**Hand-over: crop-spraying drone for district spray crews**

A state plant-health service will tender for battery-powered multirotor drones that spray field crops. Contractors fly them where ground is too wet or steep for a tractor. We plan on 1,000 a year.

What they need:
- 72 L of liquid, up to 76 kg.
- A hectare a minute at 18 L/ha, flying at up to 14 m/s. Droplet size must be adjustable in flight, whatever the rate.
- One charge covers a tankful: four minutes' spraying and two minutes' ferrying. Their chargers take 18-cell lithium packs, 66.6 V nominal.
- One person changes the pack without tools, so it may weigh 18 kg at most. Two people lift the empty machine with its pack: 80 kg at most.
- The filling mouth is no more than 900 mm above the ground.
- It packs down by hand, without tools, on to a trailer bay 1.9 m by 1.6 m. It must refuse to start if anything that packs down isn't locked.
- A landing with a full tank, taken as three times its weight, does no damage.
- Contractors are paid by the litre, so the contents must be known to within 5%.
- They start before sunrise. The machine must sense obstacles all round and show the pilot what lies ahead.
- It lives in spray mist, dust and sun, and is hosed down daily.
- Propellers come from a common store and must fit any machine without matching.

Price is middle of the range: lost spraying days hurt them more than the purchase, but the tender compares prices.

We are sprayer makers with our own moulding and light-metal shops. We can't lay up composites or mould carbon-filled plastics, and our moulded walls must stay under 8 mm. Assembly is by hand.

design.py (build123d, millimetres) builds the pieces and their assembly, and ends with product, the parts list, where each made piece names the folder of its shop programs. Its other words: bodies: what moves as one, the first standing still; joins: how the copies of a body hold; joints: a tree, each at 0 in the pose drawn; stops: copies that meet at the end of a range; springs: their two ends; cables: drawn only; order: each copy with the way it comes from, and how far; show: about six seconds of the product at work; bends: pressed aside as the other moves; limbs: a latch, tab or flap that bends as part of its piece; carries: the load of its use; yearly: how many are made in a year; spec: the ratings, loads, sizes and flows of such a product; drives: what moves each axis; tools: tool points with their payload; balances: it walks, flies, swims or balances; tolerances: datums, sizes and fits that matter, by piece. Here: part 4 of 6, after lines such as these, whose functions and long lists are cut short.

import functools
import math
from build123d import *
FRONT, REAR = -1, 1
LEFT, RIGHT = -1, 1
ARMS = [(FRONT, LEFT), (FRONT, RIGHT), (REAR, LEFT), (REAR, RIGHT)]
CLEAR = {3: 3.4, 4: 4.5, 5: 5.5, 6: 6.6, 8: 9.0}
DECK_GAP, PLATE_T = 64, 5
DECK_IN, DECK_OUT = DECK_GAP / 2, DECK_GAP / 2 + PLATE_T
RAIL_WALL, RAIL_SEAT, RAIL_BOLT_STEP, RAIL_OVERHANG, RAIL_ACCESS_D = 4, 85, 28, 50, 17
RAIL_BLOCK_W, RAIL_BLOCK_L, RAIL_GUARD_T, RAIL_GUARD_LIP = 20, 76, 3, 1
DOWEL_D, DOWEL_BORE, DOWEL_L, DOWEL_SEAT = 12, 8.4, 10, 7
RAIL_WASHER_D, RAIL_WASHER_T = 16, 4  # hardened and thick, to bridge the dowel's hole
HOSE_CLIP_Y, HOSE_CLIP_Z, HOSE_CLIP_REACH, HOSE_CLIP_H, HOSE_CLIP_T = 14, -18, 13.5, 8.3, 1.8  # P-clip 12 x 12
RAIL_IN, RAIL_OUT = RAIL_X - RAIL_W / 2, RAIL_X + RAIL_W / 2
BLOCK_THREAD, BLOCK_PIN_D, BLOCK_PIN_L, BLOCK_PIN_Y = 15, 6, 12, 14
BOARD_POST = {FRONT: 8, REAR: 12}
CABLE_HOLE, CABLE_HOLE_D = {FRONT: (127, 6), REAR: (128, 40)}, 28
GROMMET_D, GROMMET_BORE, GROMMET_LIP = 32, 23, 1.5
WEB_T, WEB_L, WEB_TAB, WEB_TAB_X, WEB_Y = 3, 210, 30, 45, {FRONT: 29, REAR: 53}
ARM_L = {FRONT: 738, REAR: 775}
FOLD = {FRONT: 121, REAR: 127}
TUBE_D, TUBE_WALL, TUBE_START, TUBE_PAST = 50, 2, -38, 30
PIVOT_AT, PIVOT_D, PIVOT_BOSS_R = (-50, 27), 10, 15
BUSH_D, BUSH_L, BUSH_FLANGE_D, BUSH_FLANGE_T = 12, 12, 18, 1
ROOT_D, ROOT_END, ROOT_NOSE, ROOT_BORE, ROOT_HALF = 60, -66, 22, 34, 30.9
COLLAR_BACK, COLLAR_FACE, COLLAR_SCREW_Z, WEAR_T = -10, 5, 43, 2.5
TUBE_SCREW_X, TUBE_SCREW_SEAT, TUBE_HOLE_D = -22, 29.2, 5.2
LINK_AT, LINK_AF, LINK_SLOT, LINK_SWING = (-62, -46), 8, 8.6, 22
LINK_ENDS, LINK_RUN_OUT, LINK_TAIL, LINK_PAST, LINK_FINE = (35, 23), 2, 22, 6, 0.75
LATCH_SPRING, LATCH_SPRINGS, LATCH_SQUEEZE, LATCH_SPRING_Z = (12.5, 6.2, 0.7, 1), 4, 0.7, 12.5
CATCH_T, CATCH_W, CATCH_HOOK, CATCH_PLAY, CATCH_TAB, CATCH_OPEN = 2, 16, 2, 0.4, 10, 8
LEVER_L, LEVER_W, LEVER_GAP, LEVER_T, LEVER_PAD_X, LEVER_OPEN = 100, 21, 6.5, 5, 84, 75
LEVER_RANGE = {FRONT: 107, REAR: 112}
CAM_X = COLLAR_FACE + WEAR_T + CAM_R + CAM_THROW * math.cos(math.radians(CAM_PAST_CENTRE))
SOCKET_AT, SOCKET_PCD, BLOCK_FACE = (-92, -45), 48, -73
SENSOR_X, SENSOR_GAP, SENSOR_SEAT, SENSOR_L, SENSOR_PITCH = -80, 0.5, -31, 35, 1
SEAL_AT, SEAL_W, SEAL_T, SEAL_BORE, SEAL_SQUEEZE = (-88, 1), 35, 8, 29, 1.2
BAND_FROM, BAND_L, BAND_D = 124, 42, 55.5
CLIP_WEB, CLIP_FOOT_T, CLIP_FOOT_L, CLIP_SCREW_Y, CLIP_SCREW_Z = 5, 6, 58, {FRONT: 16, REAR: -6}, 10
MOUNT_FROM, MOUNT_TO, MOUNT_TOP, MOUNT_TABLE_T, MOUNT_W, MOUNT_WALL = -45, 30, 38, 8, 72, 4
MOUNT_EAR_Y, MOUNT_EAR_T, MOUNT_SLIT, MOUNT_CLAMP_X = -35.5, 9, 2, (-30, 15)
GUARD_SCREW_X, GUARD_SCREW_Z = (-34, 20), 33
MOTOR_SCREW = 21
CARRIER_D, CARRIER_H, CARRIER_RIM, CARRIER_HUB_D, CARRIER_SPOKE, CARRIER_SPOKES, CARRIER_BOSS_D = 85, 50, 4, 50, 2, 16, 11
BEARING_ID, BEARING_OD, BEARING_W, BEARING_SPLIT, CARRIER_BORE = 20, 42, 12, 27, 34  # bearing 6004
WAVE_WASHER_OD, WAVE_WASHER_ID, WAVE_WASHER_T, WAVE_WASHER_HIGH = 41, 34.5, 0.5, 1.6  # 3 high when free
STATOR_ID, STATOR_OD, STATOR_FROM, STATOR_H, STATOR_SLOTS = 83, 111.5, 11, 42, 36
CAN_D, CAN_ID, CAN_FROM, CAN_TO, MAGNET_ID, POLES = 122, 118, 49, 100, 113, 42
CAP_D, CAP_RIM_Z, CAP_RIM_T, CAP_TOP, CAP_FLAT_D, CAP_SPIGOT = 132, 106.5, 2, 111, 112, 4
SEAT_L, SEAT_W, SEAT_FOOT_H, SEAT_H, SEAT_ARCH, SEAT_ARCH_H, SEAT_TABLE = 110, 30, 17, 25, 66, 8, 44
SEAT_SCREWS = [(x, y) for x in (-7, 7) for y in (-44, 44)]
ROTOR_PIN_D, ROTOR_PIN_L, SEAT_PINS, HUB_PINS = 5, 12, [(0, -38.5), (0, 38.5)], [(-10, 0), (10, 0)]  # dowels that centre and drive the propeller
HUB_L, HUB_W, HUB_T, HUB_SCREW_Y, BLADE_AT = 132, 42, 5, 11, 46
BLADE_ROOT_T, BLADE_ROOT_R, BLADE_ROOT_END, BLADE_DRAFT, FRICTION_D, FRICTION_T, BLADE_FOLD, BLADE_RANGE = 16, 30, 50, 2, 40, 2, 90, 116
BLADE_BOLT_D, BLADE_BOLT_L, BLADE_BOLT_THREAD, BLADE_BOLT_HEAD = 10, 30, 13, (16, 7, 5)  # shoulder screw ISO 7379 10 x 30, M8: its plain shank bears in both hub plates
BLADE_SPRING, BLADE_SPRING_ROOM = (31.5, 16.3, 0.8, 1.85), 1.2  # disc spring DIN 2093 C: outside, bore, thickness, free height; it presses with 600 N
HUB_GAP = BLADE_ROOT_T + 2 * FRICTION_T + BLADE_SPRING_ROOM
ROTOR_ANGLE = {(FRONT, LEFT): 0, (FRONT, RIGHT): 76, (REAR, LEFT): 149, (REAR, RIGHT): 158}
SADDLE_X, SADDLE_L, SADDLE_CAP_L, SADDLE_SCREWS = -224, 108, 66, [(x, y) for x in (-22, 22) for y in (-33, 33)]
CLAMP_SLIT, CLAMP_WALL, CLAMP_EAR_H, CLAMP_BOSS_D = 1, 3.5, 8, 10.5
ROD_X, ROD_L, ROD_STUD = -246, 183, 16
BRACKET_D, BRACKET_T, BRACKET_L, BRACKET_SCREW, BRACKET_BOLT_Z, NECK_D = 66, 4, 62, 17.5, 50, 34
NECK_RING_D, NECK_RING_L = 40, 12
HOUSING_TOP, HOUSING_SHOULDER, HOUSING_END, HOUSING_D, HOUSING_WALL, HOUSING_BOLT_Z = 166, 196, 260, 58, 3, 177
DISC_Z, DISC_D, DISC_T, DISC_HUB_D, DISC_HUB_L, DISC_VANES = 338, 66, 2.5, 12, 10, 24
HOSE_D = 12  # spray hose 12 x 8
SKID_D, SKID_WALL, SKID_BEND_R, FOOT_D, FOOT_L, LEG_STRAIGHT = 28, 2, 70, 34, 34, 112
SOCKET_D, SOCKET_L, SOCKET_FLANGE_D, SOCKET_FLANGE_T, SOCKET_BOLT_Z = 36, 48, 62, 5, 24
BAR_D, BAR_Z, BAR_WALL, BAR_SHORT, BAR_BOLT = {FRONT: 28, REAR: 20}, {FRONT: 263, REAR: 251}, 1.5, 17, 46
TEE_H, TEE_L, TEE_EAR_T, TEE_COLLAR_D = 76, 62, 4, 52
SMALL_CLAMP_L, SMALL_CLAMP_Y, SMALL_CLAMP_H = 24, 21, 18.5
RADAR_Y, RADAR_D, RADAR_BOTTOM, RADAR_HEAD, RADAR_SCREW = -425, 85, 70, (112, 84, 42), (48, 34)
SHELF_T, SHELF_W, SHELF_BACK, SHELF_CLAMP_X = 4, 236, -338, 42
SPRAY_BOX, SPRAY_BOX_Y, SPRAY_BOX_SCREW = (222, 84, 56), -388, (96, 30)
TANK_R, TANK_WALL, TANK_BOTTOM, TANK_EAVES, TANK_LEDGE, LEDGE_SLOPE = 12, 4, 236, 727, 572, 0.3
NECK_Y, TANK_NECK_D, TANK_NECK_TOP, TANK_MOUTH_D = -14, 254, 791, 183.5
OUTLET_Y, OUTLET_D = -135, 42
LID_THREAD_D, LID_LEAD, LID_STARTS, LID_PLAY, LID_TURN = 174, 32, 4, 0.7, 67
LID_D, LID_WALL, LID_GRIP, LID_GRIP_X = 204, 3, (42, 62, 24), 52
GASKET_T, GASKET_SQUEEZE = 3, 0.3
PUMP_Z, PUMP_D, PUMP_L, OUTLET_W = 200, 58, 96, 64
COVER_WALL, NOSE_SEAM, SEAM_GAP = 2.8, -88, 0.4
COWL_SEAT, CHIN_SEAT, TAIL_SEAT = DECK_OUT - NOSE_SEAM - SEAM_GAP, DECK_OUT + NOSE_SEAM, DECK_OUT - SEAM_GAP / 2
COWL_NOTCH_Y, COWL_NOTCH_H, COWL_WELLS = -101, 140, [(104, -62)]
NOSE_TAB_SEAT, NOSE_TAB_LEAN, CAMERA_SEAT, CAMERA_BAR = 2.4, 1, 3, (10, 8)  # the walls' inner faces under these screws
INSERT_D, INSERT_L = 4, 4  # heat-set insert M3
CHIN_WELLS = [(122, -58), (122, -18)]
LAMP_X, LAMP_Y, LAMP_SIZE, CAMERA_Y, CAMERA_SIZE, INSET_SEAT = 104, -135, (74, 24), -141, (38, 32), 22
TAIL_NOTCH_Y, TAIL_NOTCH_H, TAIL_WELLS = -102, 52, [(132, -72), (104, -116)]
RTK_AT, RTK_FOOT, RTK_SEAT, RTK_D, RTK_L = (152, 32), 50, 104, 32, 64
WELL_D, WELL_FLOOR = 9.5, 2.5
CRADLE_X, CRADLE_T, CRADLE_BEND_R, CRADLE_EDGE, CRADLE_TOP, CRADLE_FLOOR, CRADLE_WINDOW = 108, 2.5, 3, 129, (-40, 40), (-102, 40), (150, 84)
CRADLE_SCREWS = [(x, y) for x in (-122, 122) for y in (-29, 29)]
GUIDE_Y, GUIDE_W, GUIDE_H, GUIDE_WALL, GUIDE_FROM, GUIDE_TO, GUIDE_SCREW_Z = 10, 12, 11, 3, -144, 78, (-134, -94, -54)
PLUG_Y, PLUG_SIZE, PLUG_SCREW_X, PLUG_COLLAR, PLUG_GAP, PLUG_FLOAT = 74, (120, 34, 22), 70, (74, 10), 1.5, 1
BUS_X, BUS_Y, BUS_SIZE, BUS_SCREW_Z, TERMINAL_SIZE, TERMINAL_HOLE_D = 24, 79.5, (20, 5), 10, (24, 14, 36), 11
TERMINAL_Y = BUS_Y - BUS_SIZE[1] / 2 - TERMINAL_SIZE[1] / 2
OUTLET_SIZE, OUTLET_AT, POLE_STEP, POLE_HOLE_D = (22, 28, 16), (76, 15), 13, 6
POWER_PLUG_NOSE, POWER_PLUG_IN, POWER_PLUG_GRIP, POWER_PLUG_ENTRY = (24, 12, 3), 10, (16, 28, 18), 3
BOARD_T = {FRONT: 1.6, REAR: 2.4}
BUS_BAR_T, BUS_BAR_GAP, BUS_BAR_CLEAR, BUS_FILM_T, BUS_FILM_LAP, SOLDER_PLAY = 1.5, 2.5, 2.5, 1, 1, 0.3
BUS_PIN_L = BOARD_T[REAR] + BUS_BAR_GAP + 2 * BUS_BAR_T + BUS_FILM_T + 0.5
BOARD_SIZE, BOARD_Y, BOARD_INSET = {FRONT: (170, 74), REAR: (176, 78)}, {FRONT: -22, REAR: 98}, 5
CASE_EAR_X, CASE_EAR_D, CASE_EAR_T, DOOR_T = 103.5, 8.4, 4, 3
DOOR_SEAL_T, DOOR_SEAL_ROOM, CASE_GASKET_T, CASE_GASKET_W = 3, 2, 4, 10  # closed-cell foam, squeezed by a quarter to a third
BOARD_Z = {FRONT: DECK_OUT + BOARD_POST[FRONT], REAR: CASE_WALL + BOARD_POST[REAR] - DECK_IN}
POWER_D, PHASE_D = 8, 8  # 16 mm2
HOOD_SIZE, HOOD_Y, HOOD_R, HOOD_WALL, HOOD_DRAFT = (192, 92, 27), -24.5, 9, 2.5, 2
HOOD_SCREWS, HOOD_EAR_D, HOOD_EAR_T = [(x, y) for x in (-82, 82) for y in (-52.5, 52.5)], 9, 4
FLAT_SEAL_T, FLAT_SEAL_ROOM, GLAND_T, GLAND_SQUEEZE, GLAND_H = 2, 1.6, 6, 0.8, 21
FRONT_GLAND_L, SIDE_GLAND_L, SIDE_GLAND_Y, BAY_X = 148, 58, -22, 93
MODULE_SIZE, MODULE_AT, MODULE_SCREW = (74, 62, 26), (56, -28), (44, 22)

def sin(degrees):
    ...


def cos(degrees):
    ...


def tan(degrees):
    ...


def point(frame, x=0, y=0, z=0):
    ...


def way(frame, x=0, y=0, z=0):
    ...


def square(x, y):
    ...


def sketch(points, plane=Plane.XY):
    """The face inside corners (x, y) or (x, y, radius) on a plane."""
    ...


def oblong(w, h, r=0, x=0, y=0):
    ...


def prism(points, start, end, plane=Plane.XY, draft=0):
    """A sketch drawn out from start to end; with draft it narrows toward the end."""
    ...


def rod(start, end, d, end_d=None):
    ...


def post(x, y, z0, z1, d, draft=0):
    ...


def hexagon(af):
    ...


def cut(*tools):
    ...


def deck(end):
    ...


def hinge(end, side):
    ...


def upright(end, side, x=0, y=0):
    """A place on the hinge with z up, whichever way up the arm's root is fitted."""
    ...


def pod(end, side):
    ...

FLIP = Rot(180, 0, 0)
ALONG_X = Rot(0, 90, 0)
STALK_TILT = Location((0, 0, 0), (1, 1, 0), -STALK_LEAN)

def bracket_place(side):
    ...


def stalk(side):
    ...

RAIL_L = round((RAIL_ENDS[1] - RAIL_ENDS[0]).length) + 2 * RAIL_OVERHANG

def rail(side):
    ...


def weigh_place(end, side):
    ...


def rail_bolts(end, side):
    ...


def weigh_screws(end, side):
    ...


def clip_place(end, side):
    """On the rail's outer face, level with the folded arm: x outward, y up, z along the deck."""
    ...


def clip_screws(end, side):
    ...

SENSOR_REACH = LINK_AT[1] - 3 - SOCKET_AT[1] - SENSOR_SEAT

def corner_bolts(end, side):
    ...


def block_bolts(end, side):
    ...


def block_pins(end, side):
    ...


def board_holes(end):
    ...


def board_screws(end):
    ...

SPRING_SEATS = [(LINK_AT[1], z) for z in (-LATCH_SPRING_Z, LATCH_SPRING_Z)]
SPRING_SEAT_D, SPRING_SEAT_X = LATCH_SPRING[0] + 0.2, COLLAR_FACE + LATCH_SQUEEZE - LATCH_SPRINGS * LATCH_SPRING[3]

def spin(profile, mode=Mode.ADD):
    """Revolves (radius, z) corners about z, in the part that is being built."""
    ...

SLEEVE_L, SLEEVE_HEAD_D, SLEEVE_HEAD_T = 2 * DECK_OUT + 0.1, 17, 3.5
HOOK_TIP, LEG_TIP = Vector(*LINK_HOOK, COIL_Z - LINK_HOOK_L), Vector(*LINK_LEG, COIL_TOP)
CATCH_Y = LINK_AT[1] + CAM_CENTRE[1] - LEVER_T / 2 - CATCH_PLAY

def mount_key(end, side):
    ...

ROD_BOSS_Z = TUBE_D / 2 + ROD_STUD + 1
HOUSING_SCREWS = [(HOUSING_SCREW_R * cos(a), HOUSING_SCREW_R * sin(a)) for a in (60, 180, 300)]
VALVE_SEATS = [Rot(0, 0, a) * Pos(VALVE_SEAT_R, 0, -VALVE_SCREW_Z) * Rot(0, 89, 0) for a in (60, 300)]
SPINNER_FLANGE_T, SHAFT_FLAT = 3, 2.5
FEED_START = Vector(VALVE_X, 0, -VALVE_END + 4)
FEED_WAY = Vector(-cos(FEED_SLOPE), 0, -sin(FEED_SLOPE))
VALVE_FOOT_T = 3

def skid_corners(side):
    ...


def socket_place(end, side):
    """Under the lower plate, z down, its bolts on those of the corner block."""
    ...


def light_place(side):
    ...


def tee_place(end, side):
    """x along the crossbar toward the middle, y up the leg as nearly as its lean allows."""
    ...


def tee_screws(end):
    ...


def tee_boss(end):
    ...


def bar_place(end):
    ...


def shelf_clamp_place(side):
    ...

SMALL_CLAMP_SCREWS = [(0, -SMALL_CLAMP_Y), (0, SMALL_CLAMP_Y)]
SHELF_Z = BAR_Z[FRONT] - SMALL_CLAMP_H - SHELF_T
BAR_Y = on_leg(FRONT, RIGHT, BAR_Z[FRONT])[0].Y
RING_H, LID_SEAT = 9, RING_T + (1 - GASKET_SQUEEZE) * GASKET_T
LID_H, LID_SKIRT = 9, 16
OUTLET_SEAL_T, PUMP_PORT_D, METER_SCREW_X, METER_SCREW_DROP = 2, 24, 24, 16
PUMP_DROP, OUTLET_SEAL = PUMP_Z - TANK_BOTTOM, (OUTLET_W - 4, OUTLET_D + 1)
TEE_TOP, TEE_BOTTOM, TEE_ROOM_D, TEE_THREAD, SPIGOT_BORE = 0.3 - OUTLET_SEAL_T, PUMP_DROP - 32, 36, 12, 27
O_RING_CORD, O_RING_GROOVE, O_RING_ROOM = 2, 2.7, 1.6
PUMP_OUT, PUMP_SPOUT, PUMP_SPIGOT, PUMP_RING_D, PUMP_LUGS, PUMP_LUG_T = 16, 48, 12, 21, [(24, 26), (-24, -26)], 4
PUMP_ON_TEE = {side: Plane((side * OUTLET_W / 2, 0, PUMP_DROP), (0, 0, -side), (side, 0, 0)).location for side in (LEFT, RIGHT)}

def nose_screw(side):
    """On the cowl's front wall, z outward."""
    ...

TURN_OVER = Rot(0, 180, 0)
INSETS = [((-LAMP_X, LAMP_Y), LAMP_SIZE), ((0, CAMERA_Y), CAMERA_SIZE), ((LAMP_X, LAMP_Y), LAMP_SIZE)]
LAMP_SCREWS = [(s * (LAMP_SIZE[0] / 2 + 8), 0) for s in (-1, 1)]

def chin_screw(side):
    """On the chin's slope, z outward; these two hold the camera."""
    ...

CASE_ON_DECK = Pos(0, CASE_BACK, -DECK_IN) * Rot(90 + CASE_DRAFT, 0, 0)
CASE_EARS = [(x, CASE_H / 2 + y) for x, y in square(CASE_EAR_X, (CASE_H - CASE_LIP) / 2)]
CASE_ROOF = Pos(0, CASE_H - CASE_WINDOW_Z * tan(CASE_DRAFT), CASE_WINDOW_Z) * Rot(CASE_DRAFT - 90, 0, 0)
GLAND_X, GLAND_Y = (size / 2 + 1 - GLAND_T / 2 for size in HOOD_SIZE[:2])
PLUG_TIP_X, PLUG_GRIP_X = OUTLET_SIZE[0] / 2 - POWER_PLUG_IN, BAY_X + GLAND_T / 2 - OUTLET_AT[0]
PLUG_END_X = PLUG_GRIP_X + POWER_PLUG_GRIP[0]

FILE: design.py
def plug_nose():
    return prism(oblong(*POWER_PLUG_NOSE, y=OUTLET_SIZE[2] / 2), PLUG_TIP_X, PLUG_GRIP_X, Plane.YZ)


def make_power_outlet():
    l, w, h = OUTLET_SIZE
    with BuildPart() as part:
        extrude(sketch(oblong(w, h, 4, y=h / 2), Plane.YZ), l / 2, both=True)
        add([post(0, s * POLE_STEP / 2, 0, -BUS_PIN_L, POLE_HOLE_D - SOLDER_PLAY) for s in (-1, 1)])
        cut(plug_nose())
    return part.part


def make_power_plug():
    """On an arm's two power cables; its nose passes the gland, and its grip stays outside the case."""
    z = OUTLET_SIZE[2] / 2
    with BuildPart() as part:
        add([plug_nose(), prism(oblong(*POWER_PLUG_GRIP[1:], 4, y=z), PLUG_GRIP_X, PLUG_END_X, Plane.YZ)])
        cut(*[rod((PLUG_END_X, s * POLE_STEP / 2, z), (PLUG_END_X - POWER_PLUG_ENTRY, s * POLE_STEP / 2, z), POWER_D + 1) for s in (-1, 1)])
    return part.part


def make_module():
    w, d, h = MODULE_SIZE
    with BuildPart() as part:
        add([prism(oblong(w, d, 5), 0, h, draft=2), prism(oblong(2 * MODULE_SCREW[0] + 9, 2 * MODULE_SCREW[1] + 9, 4), 0, 3)])
        cut(prism(oblong(w - 24, d - 24, 3), h - 1, h), *[post(x, y, 0, 3, CLEAR[3]) for x, y in square(*MODULE_SCREW)])
    return part.part


SENSOR_IN = SENSOR_REACH - SENSOR_GAP


def make_arm_sensor():
    """Threaded barrel with its lock nut, which stands on z = 0."""
    with BuildPart() as part:
        add([post(0, 0, -SENSOR_IN, SENSOR_L - SENSOR_IN, 8), prism(hexagon(13), 0, 4)])
    return part.part


def make_hose_clip():
    with BuildPart() as part:
        add([rod((0, -7.2, HOSE_CLIP_H), (0, 7.2, HOSE_CLIP_H), 18.2), prism(oblong(19.5, 12, 2, x=9.75), 0, HOSE_CLIP_T)])
        cut(rod((0, -8, HOSE_CLIP_H), (0, 8, HOSE_CLIP_H), HOSE_D), post(HOSE_CLIP_REACH, 0, 0, HOSE_CLIP_T, 5.3), prism(oblong(20, 20), -2, 0))
    return part.part


def make_grommet():
    lip, waist, bore = GROMMET_D / 2, CABLE_HOLE_D / 2, GROMMET_BORE / 2
    with BuildPart() as part:
        spin([(bore, -GROMMET_LIP), (lip - 1, -GROMMET_LIP), (lip, 0), (waist, 0), (waist, PLATE_T), (lip, PLATE_T), (lip - 1, PLATE_T + GROMMET_LIP), (bore, PLATE_T + GROMMET_LIP)])
    return part.part


CAP_HEADS = {3: (5.5, 2.5), 4: (7, 3), 5: (8.5, 4), 6: (10, 5), 8: (13, 6)}
BUTTON_HEADS = {3: (5.7, 1.65, 2), 4: (7.6, 2.2, 2.5), 5: (9.5, 2.75, 3)}
NUTS = {4: (7, 3.2, 5), 5: (8, 4.7, 6.2), 8: (13, 6.8, 9.2)}
TAPPING_HEADS = {2.9: (5.5, 2.4)}


def shank(d, length):
    tip = 0.12 * min(d, 5)
    return [(0, -length), (d / 2 - tip, -length), (d / 2, tip - length), (d / 2, 0)]


def make_cap_screw(d, length):
    head, key = CAP_HEADS[d]
    with BuildPart() as part:
        spin([*shank(d, length), (head / 2, 0), (head / 2, 0.9 * d), (0.45 * head, d), (0, d)])
        cut(prism(hexagon(key), 0.45 * d, d))
    return part.part


def make_shoulder_screw():
    (head, high, key), r = BLADE_BOLT_HEAD, BLADE_BOLT_D / 2 - 0.015
    with BuildPart() as part:
        spin([*[(x, z - BLADE_BOLT_L) for x, z in shank(8, BLADE_BOLT_THREAD)], (r, -BLADE_BOLT_L), (r, 0), (head / 2, 0), (head / 2, high - 0.8), (head / 2 - 0.8, high), (0, high)])
        cut(prism(hexagon(key), high / 2, high))
    return part.part


def make_button_screw(d, length):
    head, high, key = BUTTON_HEADS[d]
    with BuildPart() as part:
        spin([*shank(d, length), (head / 2, 0), (head / 2, 0.15 * high), (0.45 * head, 0.4 * high), (0.21 * head, high), (0, high)])
        cut(prism(hexagon(key), 0.4 * high, high))
    return part.part


def make_tapping_screw(d, length):
    head, high = TAPPING_HEADS[d]
    with BuildPart() as part:
        spin([(0, -length), (0.1 * d, -length), (d / 2, 0.8 * d - length), (d / 2, 0), (head / 2, 0), (head / 2, 0.58 * high), (0.33 * head, high), (0, high)])
        cut(prism(oblong(head / 2, 0.2 * d), high / 2, high), prism(oblong(0.2 * d, head / 2), high / 2, high))
    return part.part


def make_lock_nut(d):
    af, body, high = NUTS[d]
    with BuildPart() as part:
        add([prism(hexagon(af), 0, body), rod((0, 0, body), (0, 0, high), 0.94 * af, 0.8 * af)])
        cut(post(0, 0, 0, high, d))
    return part.part


def make_panel_nut():
    with BuildPart() as part:
        extrude(sketch(hexagon(14)), 3)
        cut(post(0, 0, 0, 3, 10))
    return part.part


def make_insert():
    with BuildPart() as part:
        add(post(0, 0, 0, -INSERT_L, INSERT_D))
        cut(post(0, 0, 0, -INSERT_L, 3))
    return part.part


def make_standoff():
    with BuildPart() as part:
        add([prism(hexagon(5.5), 0, BOARD_POST[FRONT]), post(0, 0, 0, -4.5, 3)])
        cut(post(0, 0, 1, BOARD_POST[FRONT], 3))
    return part.part


def make_board_spacer():
    with BuildPart() as part:
        extrude(sketch(hexagon(5.5)), BOARD_POST[REAR])
        cut(post(0, 0, 0, BOARD_POST[REAR], 3))
    return part.part


def make_dowel_pin(d, length):
    tip = d / 10
    with BuildPart() as part:
        spin([(0, 0), (d / 2 - tip, 0), (d / 2, tip), (d / 2, length - tip), (d / 2 - tip, length), (0, length)])
    return part.part


def make_disc_spring(d, bore, thick, free):
    """At its free height."""
    with BuildPart() as part:
        spin([(d / 2, 0), (d / 2, thick), (bore / 2, free), (bore / 2, free - thick)])
    return part.part


def make_spring_stack(d, bore, thick, free):
    """Disc springs face to face, at their free height; the outer edges lie at both ends."""
    out, inner, land, cone = d / 2, bore / 2, 0.3, free - thick
    pairs = [2 * k * free for k in range(LATCH_SPRINGS // 2)]
    outside = [p for z in pairs for p in ((out, z + thick), (inner + land, z + free), (out, z + free + cone))]
    inside = [p for z in pairs for p in ((out - land, z), (inner, z + cone), (inner, z + free + thick))]
    with BuildPart() as part:
        spin([(out, 0), *outside, (out, LATCH_SPRINGS * free), (out - land, LATCH_SPRINGS * free), *inside[::-1]])
    return part.part


def make_wave_washer():
    """At its working height."""
    wave = (WAVE_WASHER_HIGH - WAVE_WASHER_T) / 2
    inner, outer = (Edge.make_spline([(d / 2 * cos(a), d / 2 * sin(a), wave + wave * cos(3 * a)) for a in range(0, 360, 10)], periodic=True) for d in (WAVE_WASHER_ID, WAVE_WASHER_OD))
    with BuildPart() as part:
        extrude(Face.make_surface_from_curves(inner, outer), amount=WAVE_WASHER_T, dir=(0, 0, 1))
    return part.part


def make_o_ring(bore):
    with BuildPart() as part:
        Torus((bore + O_RING_CORD) / 2, O_RING_CORD / 2)
    return part.part


def make_bush():
    with BuildPart() as part:
        spin([(PIVOT_D / 2, BUSH_FLANGE_T), (BUSH_FLANGE_D / 2, BUSH_FLANGE_T), (BUSH_FLANGE_D / 2, 0), (BUSH_D / 2, 0), (BUSH_D / 2, BUSH_FLANGE_T - BUSH_L), (PIVOT_D / 2, BUSH_FLANGE_T - BUSH_L)])
    return part.part


WASHER_T, SMALL_WASHER_T, LARGE_WASHER_T, CONICAL_WASHER_T = 1.6, 0.8, 2, 2


# Where each copy lies, what it moves with, and the order in which it goes in

# Screws in tapped metal and the link studs go in with medium thread-locking compound
places, bodies, joins, order = {}, {"frame": []}, [], []
joints, stops, drives, flexing, springs, limbs = [], [], [], [], [], []


def put(piece, at, body="frame"):
    places.setdefault(piece, []).append(at)
    name = f"{piece}-{len(places[piece])}"
    bodies.setdefault(body, []).append(name)
    return name


def fit(steps, names, comes=None, travel=0, **more):
    steps.append({"put": [names] if isinstance(names, str) else names, **({"from": comes, "travel": travel} if comes else {}), **more})
    return names


def fit_group(steps, name, inner, comes=None, travel=0, **more):
    steps.append({"group": name, "steps": inner})
    fit(steps, "@" + name, comes, travel, **more)


def fasten(steps, piece, seats, body="frame", travel=None):
    """Screws or nuts that go in along the z of their seats."""
    return fit(steps, [put(piece, at, body) for at in seats], way(seats[0], z=1), travel or float(piece.rpartition("x")[2]) + 4)


def bolt_through(steps, piece, nut, seat, grip, body="frame"):
    fasten(steps, piece, [seat], body)
    fasten(steps, nut, [seat * Pos(0, 0, -grip) * FLIP], body, 14)


def press_pins(steps, piece, seats, into, body="frame"):
    joins.extend([pin, into, "press"] for pin in fasten(steps, piece, seats, body))


def arm_name(end, side):
    return f"{'front' if end == FRONT else 'rear'} {'left' if side == LEFT else 'right'}"


def side_name(side):
    return "left" if side == LEFT else "right"


def end_name(end):
    return "Front" if end == FRONT else "Rear"


def hinge_joint(name, on, moves, frame, **more):
    joints.append({"name": name, "type": "hinge", "on": on, "moves": moves, "at": frame.position, "axis": way(frame, z=1), **more})


def board_place(end):
    return deck(end) * Pos(0, BOARD_Y[end], BOARD_Z[end])


def fit_signal_board(steps):
    at = board_place(FRONT)
    fasten(steps, "Standoff M3x8", [at * Pos(x, y, -BOARD_POST[FRONT]) for x, y in board_holes(FRONT)])
    fit(steps, put("Signal board", at), way(at, z=1), 20)
    fasten(steps, "Screw M3x8", [at * Pos(x, y, BOARD_T[FRONT]) for x, y in board_holes(FRONT)])


CASE_PLACE = deck(REAR) * CASE_ON_DECK
OUTLET_PLACES = [board_place(REAR) * Pos(x, y, BOARD_T[REAR]) * Rot(0, 0, 0 if x > 0 else 180) for x, y in square(*OUTLET_AT)]


def fit_case(steps):
    inner, roof = [], CASE_PLACE * CASE_ROOF
    case = fit(inner, put("Power case", CASE_PLACE))
    inserts = fasten(inner, "Insert M3", [CASE_PLACE * Pos(x, y, -DOOR_SEAL_ROOM) * FLIP for x, y in CASE_EARS], travel=10)
    gasket = fit(inner, put("Case gasket", roof), way(roof, z=1), 10)
    joins.extend([[gasket, case, "glue"], *[[insert, case, "press"] for insert in inserts]])  # the inserts are set hot
    fit_group(steps, "power case", inner, way(deck(REAR), z=1), 70)


def fit_power_board(steps):
    """The plus bar is laid on shims and soldered while all its joints lie open; film and minus bar follow."""
    at, up, inner = board_place(REAR), way(deck(REAR), z=1), []
    board = fit(inner, put("Power board", at))
    outlets = fit(inner, [put("Power outlet", place) for place in OUTLET_PLACES], up, 12)
    terminals = fit(inner, [put("Terminal", at * Pos(s * BUS_X, TERMINAL_Y - BOARD_Y[REAR], BOARD_T[REAR])) for s in (-1, 1)], up, 12)
    film = at * Pos(0, 0, -BUS_BAR_GAP - BUS_BAR_T - BUS_FILM_T)
    plus = fit(inner, put("Bus bar", film * Pos(0, 0, BUS_FILM_T)), -up, 10)
    fit(inner, put("Bus film", film), -up, 10)
    minus = fit(inner, put("Bus bar", film * TURN_OVER), -up, 10)
    joins.extend([piece, board, "solder"] for piece in outlets + terminals)
    joins.extend([bar, piece, "solder"] for bar, terminal in zip((plus, minus), terminals) for piece in (terminal, *outlets))
    fit(inner, [put("Standoff M3x12", at * Pos(x, y, -BOARD_POST[REAR])) for x, y in board_holes(REAR)], -up, 15)
    fasten(inner, "Screw M3x8", [at * Pos(x, y, BOARD_T[REAR]) for x, y in board_holes(REAR)])
    fit_group(steps, "power board", inner, way(at, y=1), 100)
    fasten(steps, "Screw M3x12", [deck(REAR) * Pos(x, y, -DECK_OUT) * FLIP for x, y in board_screws(REAR)])


def close_hood(steps, plate):
    at, up, inner = deck(FRONT) * Pos(0, HOOD_Y, DECK_OUT), way(deck(FRONT), z=1), []
    gasket = fit(steps, put("Hood gasket", at), up, 25)
    seat, rim = at * Pos(0, 0, FLAT_SEAL_T), at * Pos(0, 0, FLAT_SEAL_ROOM)
    hood = fit(inner, put("Board hood", rim))
    glands = [put("Front gland", seat * Plane.XZ.offset(GLAND_Y - GLAND_T / 2).location),
              *[put("Side gland", seat * Pos(side * GLAND_X - GLAND_T / 2, SIDE_GLAND_Y - HOOD_Y, 0) * Plane.YZ.location) for side in (LEFT, RIGHT)]]
    fit(inner, glands, -up, 25)
    joins.extend([[gasket, plate, "glue"], *[[gland, hood, "glue"] for gland in glands]])
    fit_group(steps, "hood", inner, up, 35)
    fasten(steps, "Screw M3x10", [rim * Pos(x, y, HOOD_EAR_T) for x, y in HOOD_SCREWS], travel=35)


def fit_socket(steps, upper):
    """Its bars are screwed to the terminals through the case's mouth."""
    at, up = deck(REAR), way(deck(REAR), z=1)
    joins.append([fit(steps, put("Socket gasket", at * Pos(0, PLUG_Y, DECK_OUT)), up, 10), upper, "glue"])
    fit(steps, put("Battery socket", at * Pos(0, PLUG_Y, DECK_OUT)), up, 70)
    fasten(steps, "Screw M5x10", [at * Pos(s * PLUG_SCREW_X, PLUG_Y, DECK_OUT + 5) for s in (-1, 1)], travel=25)
    seats = [at * Pos(s * BUS_X, BUS_Y + BUS_SIZE[1] / 2, BUS_SCREW_Z) * Rot(-90, 0, 0) for s in (-1, 1)]
    fasten(steps, "Conical washer M8", seats, travel=70)
    fasten(steps, "Screw M8x20", [seat * Pos(0, 0, CONICAL_WASHER_T) for seat in seats], travel=85)


def close_case():
    """Once the arms are on, the glands slide in with their leads, the motors are plugged in, and the door is screwed on; all of it comes apart again."""
    at, inner, door = deck(REAR), [], CASE_PLACE * Pos(0, 0, -DOOR_SEAL_ROOM)
    fit(order, [put("Bay gland", at * Pos(side * BAY_X - GLAND_T / 2, BOARD_Y[REAR], 0) * Plane.YZ.location) for side in (LEFT, RIGHT)], way(at, y=1), 100)
    for k, place in enumerate(OUTLET_PLACES, 1):
        joins.append([fit(order, put("Power plug", place), way(place, x=1), 24), f"Power outlet-{k}", "press"])  # its latch is left off
    plate = fit(inner, put("Case door", door * Pos(0, 0, -DOOR_T)))
    joins.append([fit(inner, put("Door seal", door), way(door, z=1), 10), plate, "glue"])
    fit_group(order, "door", inner, way(at, y=1), 20)
    fasten(order, "Screw M3x8", [door * Pos(x, y, -DOOR_T) * FLIP for x, y in CASE_EARS])


def fit_cradle(steps):
    at, inner = deck(REAR), []
    fit(inner, put("Battery cradle", at))
    for side in (LEFT, RIGHT):
        cheek = at * Plane((side * CRADLE_X, GUIDE_Y, 0), (0, -side, 0), (-side, 0, 0)).location
        fit(inner, put("Battery guide", cheek), way(cheek, z=1), 15)
        fasten(inner, "Tapping screw 2.9x9.5", [cheek * Pos(0, z, -CRADLE_T) * FLIP for z in GUIDE_SCREW_Z])
    fit_group(steps, "cradle", inner, way(at, z=-1), 125)
    fasten(steps, "Screw M5x10", [at * Pos(x, y, -DECK_OUT - CRADLE_T) * FLIP for x, y in CRADLE_SCREWS])


def sensor_place(end, side):
    return hinge(end, side) * Pos(SENSOR_X, SOCKET_AT[1] + SENSOR_SEAT, 0) * Rot(90, 0, 0) * Rot(0, 0, 30)


def hose_clip_place(side):
    return deck(REAR) * Plane((side * (RAIL_IN - RAIL_BLOCK_W), HOSE_CLIP_Y - RAIL_SEAT, HOSE_CLIP_Z + HOSE_CLIP_REACH), (0, 0, -1), (-side, 0, 0)).location


blocks, arm_clips = {}, {}

def build_deck(end):
    steps, at, up = [], deck(end), way(deck(end), z=1)
    lower = fit(steps, put(f"{end_name(end)} lower plate", at * Pos(0, 0, -DECK_OUT)))
    for side in (LEFT, RIGHT):
        blocks[end, side] = fit(steps, put("Corner block", hinge(end, side) * Pos(*SOCKET_AT)), up, 20)
        fasten(steps, "Arm sensor", [sensor_place(end, side)], travel=30)
        fit(steps, put("Leg socket", socket_place(end, side)), -up, 20)
        fasten(steps, "Screw M6x20", [at * Pos(x, y, -DECK_OUT - SOCKET_FLANGE_T) * FLIP for x, y in corner_bolts(end, side)], travel=60)
        inner = []
        block = fit(inner, put("Rail block", at * Pos(side * (RAIL_IN - RAIL_BLOCK_W / 2), -end * RAIL_SEAT, 0) * Rot(0, 0, 90 - 90 * side)))
        for turn in (Location(), FLIP):
            press_pins(inner, "Dowel pin 6x12", [at * Pos(x, y, 0) * turn * Pos(0, 0, DECK_OUT - BLOCK_PIN_L) for x, y in block_pins(end, side)], block)
        fit_group(steps, f"{arm_name(end, side)} rail block", inner, up, 20)
        fasten(steps, "Screw M6x16", [at * Pos(x, y, -DECK_OUT) * FLIP for x, y in block_bolts(end, side)])
        link, anchor = f"{arm_name(end, side)} link", hinge(end, side) * Pos(*LINK_AT)
        fit(steps, put("Anchor pin", anchor, link), up, 75)
        spring = fit(steps, put("Link spring", anchor), up, 75)
        springs.append({"copy": spring, "from": ["frame", point(anchor, *LEG_TIP)], "to": [link, point(anchor, *HOOK_TIP)]})
        seal = fit(steps, put("Cable seal", hinge(end, side) * Pos(*SEAL_AT) * Plane.YZ.location * Pos(0, 0, -SEAL_T / 2)), up, 70)
        joins.append([seal, lower, "glue"])
    if end == REAR:
        fit_case(steps)
    fit(steps, put("Deck web", at * Pos(0, WEB_Y[end] + WEB_T / 2, 0) * Rot(90, 0, 0)), up, 20)
    upper = fit(steps, put(f"{end_name(end)} upper plate", at * Pos(0, 0, DECK_IN)), up, 20)
    fasten(steps, "Screw M6x16", [at * Pos(x, y, DECK_OUT) for side in (LEFT, RIGHT) for x, y in corner_bolts(end, side) + block_bolts(end, side)])
    for z, comes in ((DECK_IN, up), (-DECK_OUT, -up))[:2 if end == FRONT else 1]:
        fit(steps, [put("Grommet", at * Pos(side * CABLE_HOLE[end][0], CABLE_HOLE[end][1], z)) for side in (LEFT, RIGHT)], comes, 15)
    if end == FRONT:
        fit_signal_board(steps)
        close_hood(steps, upper)
        for side, piece in ((LEFT, "Flight computer"), (RIGHT, "Radio")):
            seat = at * Pos(side * MODULE_AT[0], MODULE_AT[1], -DECK_OUT) * FLIP
            fit(steps, put(piece, seat), -up, 60)
            fasten(steps, "Screw M3x8", [seat * Pos(x, y, 3) for x, y in square(*MODULE_SCREW)], travel=30)
    else:
        for side in (LEFT, RIGHT):
            clip = hose_clip_place(side)
            fit(steps, put("Hose clip", clip), way(clip, z=1), 20)
            fasten(steps, "Screw M5x10", [clip * Pos(HOSE_CLIP_REACH, 0, HOSE_CLIP_T)])
        fit_power_board(steps)
        fit_socket(steps, upper)
        fit_cradle(steps)
    return steps


def bolt_rail(end, side):
    """The outer screws pass through dowel sleeves, which carry the arms' bending."""
    bolts = rail_bolts(end, side)
    fasten(order, "Dowel sleeve", [bolt * Pos(0, 0, -DOWEL_SEAT + 0.5) for bolt in bolts[::2]], travel=45)
    fasten(order, "Thick washer M8", [bolt * Pos(0, 0, RAIL_WALL) for bolt in bolts], travel=35)
    fasten(order, "Screw M8x25", [bolt * Pos(0, 0, RAIL_WALL + RAIL_WASHER_T) for bolt in bolts], travel=55)


def build_frame():
    order.extend(build_deck(FRONT))
    for side in (LEFT, RIGHT):
        steps = []
        tube = fit(steps, put(f"{side_name(side).title()} rail", rail(side)))
        for end in (FRONT, REAR):
            guard = fasten(steps, "Rail guard", [rail(side) * Pos(0, end * RAIL_L / 2, 0) * Rot(-90 * end, 0, 0)], travel=10)
            joins.append([guard[0], tube, "glue"])
        fit_group(order, f"{side_name(side)} rail", steps, (side, 0, 0), 110)
        bolt_rail(FRONT, side)
    fit_group(order, "rear deck", build_deck(REAR), way(deck(REAR), y=1), 200)
    for side in (LEFT, RIGHT):
        bolt_rail(REAR, side)
        for end in (FRONT, REAR):
            fit(order, put("Load sensor", weigh_place(end, side)), (side, 0, 0), 50)
            fasten(order, "Button screw M4x8", [at * Pos(0, 0, 4) for at in weigh_screws(end, side)])
            arm_clips[end, side] = fit(order, put(f"{end_name(end)} arm clip", clip_place(end, side)), (side, 0, 0), 30)
            fasten(order, "Button screw M4x10", [at * Pos(0, 0, CLIP_FOOT_T) for at in clip_screws(end, side)])


def fit_clamp(at):
    for turn in (Location(), FLIP):
        fit(order, put("Tube clamp", at * turn), way(at * turn, z=1), 20)


def fit_tee_half(end, side, first):
    at = tee_place(end, side) * (Location() if first else FLIP)
    fit(order, put(f"{end_name(end)} tee half {'A' if first else 'B'}", at), way(at, z=1), 25)


def build_landing_gear():
    for side in (LEFT, RIGHT):
        steps, corners = [], skid_corners(side)
        skid = fit(steps, put(f"{side_name(side).title()} skid", Location()))
        for knee, rise, past in ((corners[2], corners[3], 125), (corners[7], corners[6], 137)):
            along = (rise - knee).normalized()
            foot = fit(steps, put("Foot", Plane(knee + along * (past - FOOT_L / 2), z_dir=along).location), along=skid)
            joins.append([foot, skid, "glue"])
        fit_group(order, f"{side_name(side)} skid", steps, way(deck(FRONT), z=-1), 60)
        for end in (FRONT, REAR):
            half = (SOCKET_D + 1) / 2 - (SOCKET_BOLT_Z - SOCKET_FLANGE_T - 5) * tan(1)
            bolt_through(order, "Screw M5x45", "Lock nut M5", socket_place(end, side) * Pos(0, 0, SOCKET_BOLT_Z) * Rot(-90 * side, 0, 0) * Pos(0, 0, half), 2 * half)
    for end in (FRONT, REAR):
        bar_at = bar_place(end)
        for side in (LEFT, RIGHT):
            fit_tee_half(end, side, side == RIGHT)
        fit(order, put(f"{end_name(end)} crossbar", bar_at), way(bar_at, z=-1), 25)
        for side in (LEFT, RIGHT):
            at = tee_place(end, side)
            fit_tee_half(end, side, side == LEFT)
            out = at if side == LEFT else at * FLIP
            for x, y in tee_screws(end):
                bolt_through(order, "Screw M4x16", "Lock nut M4", out * Pos(x, y if side == LEFT else -y, CLAMP_SLIT / 2 + TEE_EAR_T), CLAMP_SLIT + 2 * TEE_EAR_T)
            bolt_through(order, "Screw M4x45" if end == FRONT else "Screw M4x35", "Lock nut M4", out * Pos(BAR_BOLT, 0, tee_boss(end)), 2 * tee_boss(end))
    for side in (LEFT, RIGHT):
        at = light_place(side)
        fit(order, put("Tube clamp", at * FLIP), way(at, z=-1), 20)
        fit(order, [put("Floodlight", at), put("Floodlight lens", at)], way(at, z=1), 20)
        for x, y in SMALL_CLAMP_SCREWS:
            bolt_through(order, "Screw M4x35", "Lock nut M4", at * FLIP * Pos(x, y, SMALL_CLAMP_H), SMALL_CLAMP_H + CLAMP_EAR_H)
    steps, shelf = [], Pos(0, 0, SHELF_Z)
    fit(steps, put("Radar shelf", shelf))
    fit(steps, put("Radar", shelf * Pos(0, RADAR_Y, 0)), (0, 0, -1), 20)
    fasten(steps, "Button screw M4x12", [shelf * Pos(x, RADAR_Y + y, SHELF_T) for x, y in square(*RADAR_SCREW)])
    fit(steps, put("Spray controller", shelf * Pos(0, SPRAY_BOX_Y, SHELF_T)), (0, 0, 1), 20)
    fasten(steps, "Button screw M4x12", [shelf * Pos(x, SPRAY_BOX_Y + y, 0) * FLIP for x, y in square(*SPRAY_BOX_SCREW)])
    for side in (LEFT, RIGHT):
        fit_clamp(shelf_clamp_place(side))
    fit_group(order, "radar", steps, (0, 0, -1), 80)
    for x, y in square(SHELF_CLAMP_X, SMALL_CLAMP_Y):
        bolt_through(order, "Screw M4x50", "Lock nut M4", Pos(x, BAR_Y + y, SHELF_Z) * FLIP, 2 * SMALL_CLAMP_H + SHELF_T)


def rotor_place(end, side):
    return pod(end, side) * Rot(0, 0, ROTOR_ANGLE[end, side])


def build_drive(end, side):
    """Motor mount with the motor built on it."""
    name, steps = arm_name(end, side), []
    arm, rotor, at, turned = f"{name} arm", f"{name} rotor", pod(end, side), rotor_place(end, side)
    up, base, core, bell = way(at, z=1), at * Pos(0, 0, MOUNT_TOP), [], []
    mount = fit(steps, put("Motor mount", at, arm))
    carrier = fit(core, put("Stator carrier", base, arm))
    stator = fit(core, put("Stator", base * Pos(0, 0, STATOR_FROM), arm), up, 40)
    joins.append([stator, carrier, "glue"])
    inner_rings = []
    for z, comes in ((0, -up), (CARRIER_H - BEARING_W, up)):
        if z:
            fit(core, put("Wave washer", base * Pos(0, 0, z - WAVE_WASHER_HIGH), arm), up, 15)
        outer, inner = fit(core, [put("Bearing outer ring", base * Pos(0, 0, z), arm), put("Bearing inner ring", base * Pos(0, 0, z), rotor)], comes, 15)
        inner_rings.append(inner)
        if not z:
            joins.append([outer, carrier, "press"])
            fit(core, put("Bearing spacer", base * Pos(0, 0, BEARING_W), rotor), up, 50)
    fit_group(steps, f"{name} stator", core, up, 10)
    fasten(steps, "Screw M5x60", [base * Pos(x, y, CARRIER_H) for x, y in square(MOTOR_SCREW, MOTOR_SCREW)], arm)
    cap = fit(bell, put("Bell cap", turned, rotor))
    can = fit(bell, put("Magnet can", turned * Pos(0, 0, CAN_FROM), rotor), -up, 10)
    shaft = fit(bell, put("Motor shaft", turned, rotor), up, 72)
    press_pins(bell, "Dowel pin 5x12", [turned * Pos(x, y, CAP_TOP - ROTOR_PIN_L / 2) for x, y in SEAT_PINS], cap, rotor)
    joins.extend([[can, cap, "glue"], [shaft, cap, "press"], *[[ring, shaft, "press"] for ring in inner_rings]])
    fit_group(steps, f"{name} bell", bell, up, 62)
    fasten(steps, "Large washer M8", [base * FLIP], rotor, 95)
    fasten(steps, "Screw M8x16", [base * FLIP * Pos(0, 0, LARGE_WASHER_T)], rotor, 100)
    hinge_joint(rotor, arm, rotor, at)
    drives.append({"joint": rotor, "by": [stator, can], "rated": 26, "peak": 45, "speed": 16200})
    return steps, mount


def build_rotor(steps, end, side):
    """Each pivot bolt is tightened on its bush; a disc spring sets the blade's friction, 3 N m."""
    name, at = arm_name(end, side), rotor_place(end, side) * Pos(0, 0, CAP_TOP)
    rotor, up, hub, low = f"{name} rotor", way(at, z=1), [], at * Pos(0, 0, SEAT_H)
    seat = fit(steps, put("Rotor seat", at, rotor), up, 10)
    fasten(steps, "Screw M5x25", [at * Pos(x, y, SEAT_FOOT_H) for x, y in SEAT_SCREWS], rotor)
    press_pins(steps, "Dowel pin 5x12", [low * Pos(x, y, HUB_T - ROTOR_PIN_L) for x, y in HUB_PINS], seat, rotor)
    fit(hub, put("Hub plate", low, rotor))
    fit(hub, [put("Hub spacer", low * Pos(0, y, HUB_T), rotor) for y in (-HUB_SCREW_Y, HUB_SCREW_Y)], up, 10)
    for letter, turn in (("A", 0), ("B", 180)):
        pivot = low * Rot(0, 0, turn) * Pos(BLADE_AT, 0, HUB_T)
        fit(hub, put("Blade bush", pivot, rotor), up, 20)
        fit(hub, put("Friction washer", pivot, rotor), up, 22)
        kind = "Anticlockwise blade" if end * side < 0 else "Clockwise blade"
        shots, middle = [], pivot * Pos(0, 0, FRICTION_T + BLADE_ROOT_T / 2)
        core = fit(shots, put(f"{kind} core", middle, f"{name} blade {letter}"))
        eye = fit(shots, put("Blade eye", middle, f"{name} blade {letter}"), up, 10)
        blade = fit(shots, put(kind, middle, f"{name} blade {letter}"), up, 30)
        fit_group(hub, f"{name} blade {letter}", shots, up, 40)
        joins.extend([blade, insert, "overmould"] for insert in (core, eye))
        washer = fit(hub, put("Friction washer", pivot * Pos(0, 0, FRICTION_T + BLADE_ROOT_T), rotor), up, 10)
        fit(hub, put("Blade spring", pivot * Pos(0, 0, HUB_GAP - BLADE_SPRING[3]), rotor), up, 10)
        hinge_joint(f"{name} blade {letter}", rotor, f"{name} blade {letter}", pivot, range=[-BLADE_RANGE, BLADE_RANGE], holds_by=[washer, blade])
    fit(hub, put("Hub plate", low * Pos(0, 0, HUB_T + HUB_GAP), rotor), up, 10)
    for x in (-BLADE_AT, BLADE_AT):
        fasten(hub, "Shoulder screw 10x30", [low * Pos(x, 0, 2 * HUB_T + HUB_GAP)], rotor, 48)
        fasten(hub, "Washer M8", [low * Pos(x, 0, 0) * FLIP], rotor, 14)
        fasten(hub, "Lock nut M8", [low * Pos(x, 0, -WASHER_T) * FLIP], rotor, 14)
    fit_group(steps, f"{name} propeller", hub, up, 60)
    fasten(steps, "Screw M6x45", [low * Pos(0, y, 2 * HUB_T + HUB_GAP) for y in (-HUB_SCREW_Y, HUB_SCREW_Y)], rotor)


def build_atomizer(steps, side):
    arm, disc, at, top = f"{arm_name(REAR, side)} arm", f"{side_name(side)} atomizer", stalk(side), bracket_place(side)
    down, across = way(at, z=-1), Rot(-90, 0, 0) * Pos(0, 0, NECK_D / 2 - 0.1)
    fit(steps, put("Atomizer bracket", top * STALK_TILT, arm), way(top, z=-1), 15)
    fasten(steps, "Screw M3x10", [top * Pos(x, y, -BRACKET_T) * FLIP for x, y in square(BRACKET_SCREW, BRACKET_SCREW)], arm)
    fit(steps, put("Neck ring", at * Pos(0, 0, -BRACKET_BOLT_Z - NECK_RING_L / 2), arm), down, 25)
    fit(steps, put("Atomizer stalk", at, arm), down, 60)
    bolt_through(steps, "Screw M4x50", "Lock nut M4", at * Pos(0, NECK_RING_D / 2, -BRACKET_BOLT_Z) * Rot(-90, 0, 0), NECK_RING_D, arm)
    fit(steps, put("Atomizer housing", at, arm), down, 35)
    bolt_through(steps, "Screw M4x40", "Lock nut M4", at * Pos(0, 0, -HOUSING_BOLT_Z) * across, NECK_D - 0.2, arm)
    motor = fit(steps, [put("Atomizer motor", at, arm), put("Atomizer shaft", at, disc)], down, 55)
    fasten(steps, "Tapping screw 2.9x13", [at * Pos(x, y, -HOUSING_END - SPINNER_FLANGE_T) * FLIP for x, y in HOUSING_SCREWS], arm)
    fit(steps, put("Atomizer disc", at * Pos(0, 0, -DISC_Z - DISC_T), disc), down, 15)
    fasten(steps, "Large washer M3", [at * Pos(0, 0, -DISC_Z - DISC_T) * FLIP], disc, 10)
    fasten(steps, "Button screw M3x8", [at * Pos(0, 0, -DISC_Z - DISC_T - SMALL_WASHER_T) * FLIP], disc)
    inner = []
    valve = fit(inner, put("Drip valve", at, arm))
    pipe = fit(inner, put("Feed pipe", at * Plane(FEED_START + FEED_WAY * 6, z_dir=FEED_WAY).location, arm), way(at, *FEED_WAY), 15)
    joins.append([pipe, valve, "glue"])
    fit_group(steps, f"{side_name(side)} valve", inner, way(at, x=1), 40)
    for seat in VALVE_SEATS:
        fasten(steps, "Tapping screw 2.9x9.5", [at * seat * Pos(0, 0, VALVE_FOOT_T)], arm)
    hinge_joint(disc, arm, disc, at * Pos(0, 0, -DISC_Z) * FLIP)
    drives.append({"joint": disc, "by": motor, "rated": 0.27, "peak": 0.5, "speed": 84000})


def stowed(end, side, toward):
    """Latch open and blades laid together; toward is their angle from the arm's outward line."""
    name = arm_name(end, side)
    return {f"{name} catch": CATCH_OPEN, f"{name} lever": LEVER_OPEN, f"{name} link": LINK_SWING, f"{name} blade A": BLADE_FOLD, f"{name} blade B": -BLADE_FOLD,
            f"{name} rotor": (toward - 90 - ROTOR_ANGLE[end, side]) % 360}


def build_arm(end, side):
    name, steps = arm_name(end, side), []
    arm, at, tip = f"{name} arm", hinge(end, side), pod(end, side)
    out, up = way(at, x=1), way(tip, z=1)
    root = fit(steps, put("Arm root", at, arm))
    for turn in (Location(), FLIP):
        seat = at * Pos(*PIVOT_AT) * turn * Pos(0, 0, ROOT_HALF)
        joins.append([fasten(steps, "Pivot bush", [seat], arm, 16)[0], root, "press"])
    liner = fit(steps, put("Cable liner", at * Pos(TUBE_START, 0, 0) * ALONG_X, arm), out, 92)
    fit(steps, [put("Latch spring stack", at * Pos(SPRING_SEAT_X, y, z) * ALONG_X, arm) for y, z in SPRING_SEATS], out, 10)
    plate = fit(steps, put("Wear plate", at * Plane.YZ.offset(COLLAR_FACE).location, arm), out, 25)
    fasten(steps, "Button screw M5x12", [at * Pos(COLLAR_FACE + WEAR_T, 0, z) * ALONG_X for z in (-COLLAR_SCREW_Z, COLLAR_SCREW_Z)], arm)
    tube = fit(steps, put(f"{end_name(end)} arm tube", upright(end, side, ARM_L[end]), arm), out, 70)
    trim = fit(steps, put("Port trim", upright(end, side, ARM_L[end]), arm), way(deck(end), z=1), 15)
    for turn in (Location(), FLIP):
        fasten(steps, "Button screw M5x6", [at * turn * Pos(TUBE_SCREW_X, 0, TUBE_SCREW_SEAT)], arm)
    band_at = at * Pos(BAND_FROM, 0, 0) * ALONG_X
    band = fit(steps, put("Arm band", band_at, arm), out, ARM_L[end])
    drive, mount = build_drive(end, side)
    fit_group(steps, f"{name} drive", drive, out, 85)
    fasten(steps, "Screw M5x20", [tip * Pos(x, MOUNT_EAR_Y, -MOUNT_EAR_T - CLAMP_SLIT) * FLIP for x in MOUNT_CLAMP_X], arm)
    fasten(steps, "Button screw M5x10", [mount_key(end, side)], arm)
    saddle = tip * Pos(SADDLE_X, 0, 0)
    halves = [fit(steps, put("Controller saddle", saddle, arm), up, 30), fit(steps, put("Saddle cap" if end == FRONT else "Antenna cap", saddle * FLIP, arm), -up, 30)]
    fit(steps, put("Speed controller", tip, arm), up, 30)
    fasten(steps, "Screw M4x50", [saddle * FLIP * Pos(x, y, CLAMP_EAR_H) for x, y in SADDLE_SCREWS], arm)
    joins.extend([[tube, root, "glue"], [liner, root, "glue"], [trim, tube, "glue"], [band, tube, "glue"], [mount, tube, "clamp"], *[[half, tube, "clamp"] for half in halves]])
    if end == REAR:
        fit(steps, put("Rod antenna", tip * Pos(ROD_X, 0, -ROD_BOSS_Z), arm), -up, 22)
        build_atomizer(steps, side)
    for hand in (LEFT, RIGHT):
        fit(steps, put(f"Pod guard {side_name(hand)}", tip, arm), way(tip, y=hand), 80)
        fasten(steps, "Screw M4x10", [tip * Pos(x, hand * (MOUNT_W / 2 + WELL_FLOOR), GUARD_SCREW_Z) * Rot(-90 * hand, 0, 0) for x in GUARD_SCREW_X], arm, 50)
    fit_group(order, arm, steps, out, 80)
    pivot = upright(end, side, *PIVOT_AT)
    fasten(order, "Pivot sleeve", [pivot * Pos(0, 0, DECK_OUT)], travel=85)
    fasten(order, "Large washer M6", [pivot * FLIP * Pos(0, 0, SLEEVE_L - DECK_OUT)], travel=10)
    fasten(order, "Screw M6x12", [pivot * FLIP * Pos(0, 0, SLEEVE_L - DECK_OUT + WASHER_T)])
    link, catch, lever, cam = f"{name} link", f"{name} catch", [], at * Pos(CAM_X, LINK_AT[1], 0)
    stud = fit(order, put("Link stud", at * Pos(LINK_AT[0] - LINK_TAIL, LINK_AT[1], 0) * ALONG_X * Rot(0, 0, 30), link), path=[out * 85, way(at, y=-1) * 40])
    handle = fit(lever, put("Latch lever", cam, f"{name} lever"))
    fit(lever, put("Cam pin", cam, link), way(at, z=1), 25)
    fit_group(order, f"{name} lever", lever, path=[out * 14, way(at, y=-1) * 40])  # it goes on with its handle swung open
    hinge_joint(link, "frame", link, at * Pos(*LINK_AT) * FLIP, range=[0, LINK_SWING], after={catch: CATCH_OPEN, f"{name} lever": LEVER_OPEN}, holds_by=[handle, plate])
    hinge_joint(f"{name} lever", link, f"{name} lever", cam * FLIP, range=[0, LEVER_RANGE[end]], after={catch: CATCH_OPEN}, holds_by=[handle, band])
    limbs.append({"name": catch, "of": band, "box": [[-CATCH_W, CATCH_Y - CATCH_TAB - 1, -5], [CATCH_W, -BAND_D / 2 - 1, 5]],
                  "at": point(band_at, 0, -BAND_D / 2 - 1, CATCH_T / 2), "axis": way(band_at, x=-1), "range": [0, CATCH_OPEN]})
    first = stowed(end, side, 180 + side * (55 if end == FRONT else 0))
    if end == REAR:
        first = {**stowed(FRONT, side, -22 * side), f"{arm_name(FRONT, side)} fold": FOLD[FRONT], **first}
    hinge_joint(f"{name} fold", "frame", arm, at * Pos(*PIVOT_AT), range=[0, FOLD[end]], after=first, holds_by=[handle, plate])
    stops.extend([{"joint": f"{name} fold", "at": 0, "between": [root, blocks[end, side]]}, {"joint": f"{name} fold", "at": FOLD[end], "between": [tube, arm_clips[end, side]]},
                  {"joint": f"{name} lever", "at": 0, "between": [handle, tube]}, *[{"joint": link, "at": angle, "between": [stud, blocks[end, side]]} for angle in (0, LINK_SWING)]])
    flexing.append([arm_clips[end, side], tube])


CHIN_PLACE, COWL_PLACE = deck(FRONT) * Pos(0, 0, NOSE_SEAM) * TURN_OVER, deck(FRONT) * Pos(0, 0, NOSE_SEAM + SEAM_GAP)
TAIL_COVER_PLACE, TRAY_PLACE = (deck(REAR) * turn * Pos(0, 0, SEAM_GAP / 2) for turn in (Rot(0, 0, 180), FLIP))


def screw_cover(at, well_list, seat, travel):
    fasten(order, "Screw M4x8", [at * Pos(s * x, y, seat + WELL_FLOOR) for x, y in well_list for s in (-1, 1)], travel=travel)


def fit_cover(name, inner, at, well_list, seat, travel):
    fit_group(order, name, inner, way(at, z=1), travel) if len(inner) > 1 else fit(order, inner[0]["put"], way(at, z=1), travel)
    screw_cover(at, well_list, seat, travel)


def build_chin():
    steps = []
    chin = fit(steps, put("Chin", CHIN_PLACE))
    for side in (LEFT, RIGHT):
        insert = fasten(steps, "Insert M3", [COWL_PLACE * nose_screw(side) * Pos(0, 0, -NOSE_TAB_SEAT)], travel=10)
        joins.append([insert[0], chin, "press"])  # set hot
    for (x, y), size in INSETS:
        seat = CHIN_PLACE * Pos(x, y, 0)
        fit(steps, put("Nose lamp" if x else "Camera", seat), way(seat, z=-1), 60)
        if x:
            fasten(steps, "Tapping screw 2.9x13", [seat * Pos(u, v, INSET_SEAT - 2.5) * FLIP for u, v in LAMP_SCREWS])
        else:
            fasten(steps, "Tapping screw 2.9x9.5", [CHIN_PLACE * chin_screw(side) for side in (LEFT, RIGHT)])
    fit_cover("chin", steps, CHIN_PLACE, CHIN_WELLS, CHIN_SEAT, 125)


def build_covers():
    fit(order, put("Tail tray", TRAY_PLACE), path=[way(TRAY_PLACE, z=1) * 20, way(deck(REAR), y=1) * 300])  # it slides in from behind the legs
    screw_cover(TRAY_PLACE, TAIL_WELLS, TAIL_SEAT, 110)
    steps = []
    fit(steps, put("Cowl", COWL_PLACE))
    fit_cover("cowl", steps, COWL_PLACE, COWL_WELLS, COWL_SEAT, 180)
    for side in (LEFT, RIGHT):
        fasten(order, "Button screw M3x6", [COWL_PLACE * nose_screw(side)])
    steps = []
    fit(steps, put("Tail cover", TAIL_COVER_PLACE))
    seats = [TAIL_COVER_PLACE * Pos(s * RTK_AT[0], -RTK_AT[1], RTK_SEAT) for s in (-1, 1)]
    fasten(steps, "Satellite antenna", seats, travel=20)
    fasten(steps, "Panel nut M10", [at * FLIP * Pos(0, 0, COVER_WALL) for at in seats], travel=40)
    fit_cover("tail cover", steps, TAIL_COVER_PLACE, TAIL_WELLS, TAIL_SEAT, 110)


OUTLET_PLACE, NECK_PLACE = Pos(0, OUTLET_Y, TANK_BOTTOM), Pos(0, NECK_Y, TANK_NECK_TOP)
METER_PLACE = OUTLET_PLACE * Pos(0, OUTLET_W / 2, PUMP_DROP) * Plane((0, 0, 0), (-1, 0, 0), (0, 1, 0)).location


def pump_place(side):
    return OUTLET_PLACE * PUMP_ON_TEE[side]


def build_tank():
    steps = []
    tank = fit(steps, put("Tank", Location()))
    ring = fit(steps, put("Lid ring", NECK_PLACE), (0, 0, 1), 25)
    joins.append([ring, tank, "weld"])  # spin-welded all round
    fit(steps, put("Outlet seal", OUTLET_PLACE * Pos(0, 0, -OUTLET_SEAL_T)), (0, 0, -1), 10)
    fit(steps, put("Outlet tee", OUTLET_PLACE), (0, 0, -1), 30)
    fit(steps, put("Outlet spigot", OUTLET_PLACE * Pos(0, 0, TANK_WALL)), path=[(0, 0, 100), (0, NECK_Y - OUTLET_Y, 0), (0, 0, 495)])
    cap, inner = OUTLET_PLACE * Pos(0, 0, TEE_BOTTOM), []
    fit(inner, put("Strainer", cap))
    fasten(inner, "O-ring 36x2", [cap * Pos(0, 0, -O_RING_ROOM / 2)], travel=60)
    fit_group(steps, "strainer", inner, (0, 0, -1), 60)
    fasten(steps, "Level switch", [OUTLET_PLACE * Pos(0, -OUTLET_W / 2, PUMP_DROP) * Rot(90, 0, 0)], travel=25)
    for side in (LEFT, RIGHT):
        pump, at = f"{side_name(side)} pump", pump_place(side)
        inner = []
        parts = fit(inner, [put("Pump", at), put("Impeller", at, pump)])
        fasten(inner, "O-ring 21x2", [at * FLIP * Pos(0, 0, PUMP_SPIGOT / 2)], travel=10)
        fit_group(steps, pump, inner, (side, 0, 0), 20)
        fasten(steps, "Screw M4x12", [at * Pos(x, y, PUMP_LUG_T) for x, y in PUMP_LUGS])
        hinge_joint(pump, "frame", pump, at)
        drives.append({"joint": pump, "by": parts, "rated": 0.15, "peak": 0.35, "speed": 54000})
    fit(steps, put("Flow meter", METER_PLACE), (0, 1, 0), 20)
    fasten(steps, "Screw M4x12", [METER_PLACE * Pos(s * METER_SCREW_X, -METER_SCREW_DROP, 4) for s in (-1, 1)])
    fit_group(order, "tank", steps, (0, 0, 1), 560)
    joins.extend([tank, f"Load sensor-{k + 1}", "rests"] for k in range(len(ARMS)))
    steps, seat = [], NECK_PLACE * Pos(0, 0, LID_SEAT)
    lid = fit(steps, put("Lid", seat, "lid"))
    gasket = fit(steps, put("Lid gasket", seat * Pos(0, 0, -GASKET_T), "lid gasket"), (0, 0, -1), 25)
    fit(steps, [put("Vent valve", seat * Pos(x, 0, LID_H + LID_GRIP[2] - LID_WALL), "lid") for x in (-LID_GRIP_X, LID_GRIP_X)], (0, 0, -1), 60)
    fit_group(order, "lid", steps, (0, 0, 1), 30, turn={"at": seat.position, "axis": [0, 0, 1], "angle": LID_TURN})
    # the lid turns on its gasket until its ribs are clear of the tabs, and then both lift off
    joints.append({"name": "lid lift", "type": "slide", "on": "frame", "moves": "lid gasket", "at": seat.position, "axis": [0, 0, 1], "range": [0, 30],
                   "after": {"lid": LID_TURN}, "comes_out": True, "holds_by": "hand"})
    hinge_joint("lid", "lid gasket", "lid", seat, range=[0, LID_TURN], holds_by=[gasket, lid])
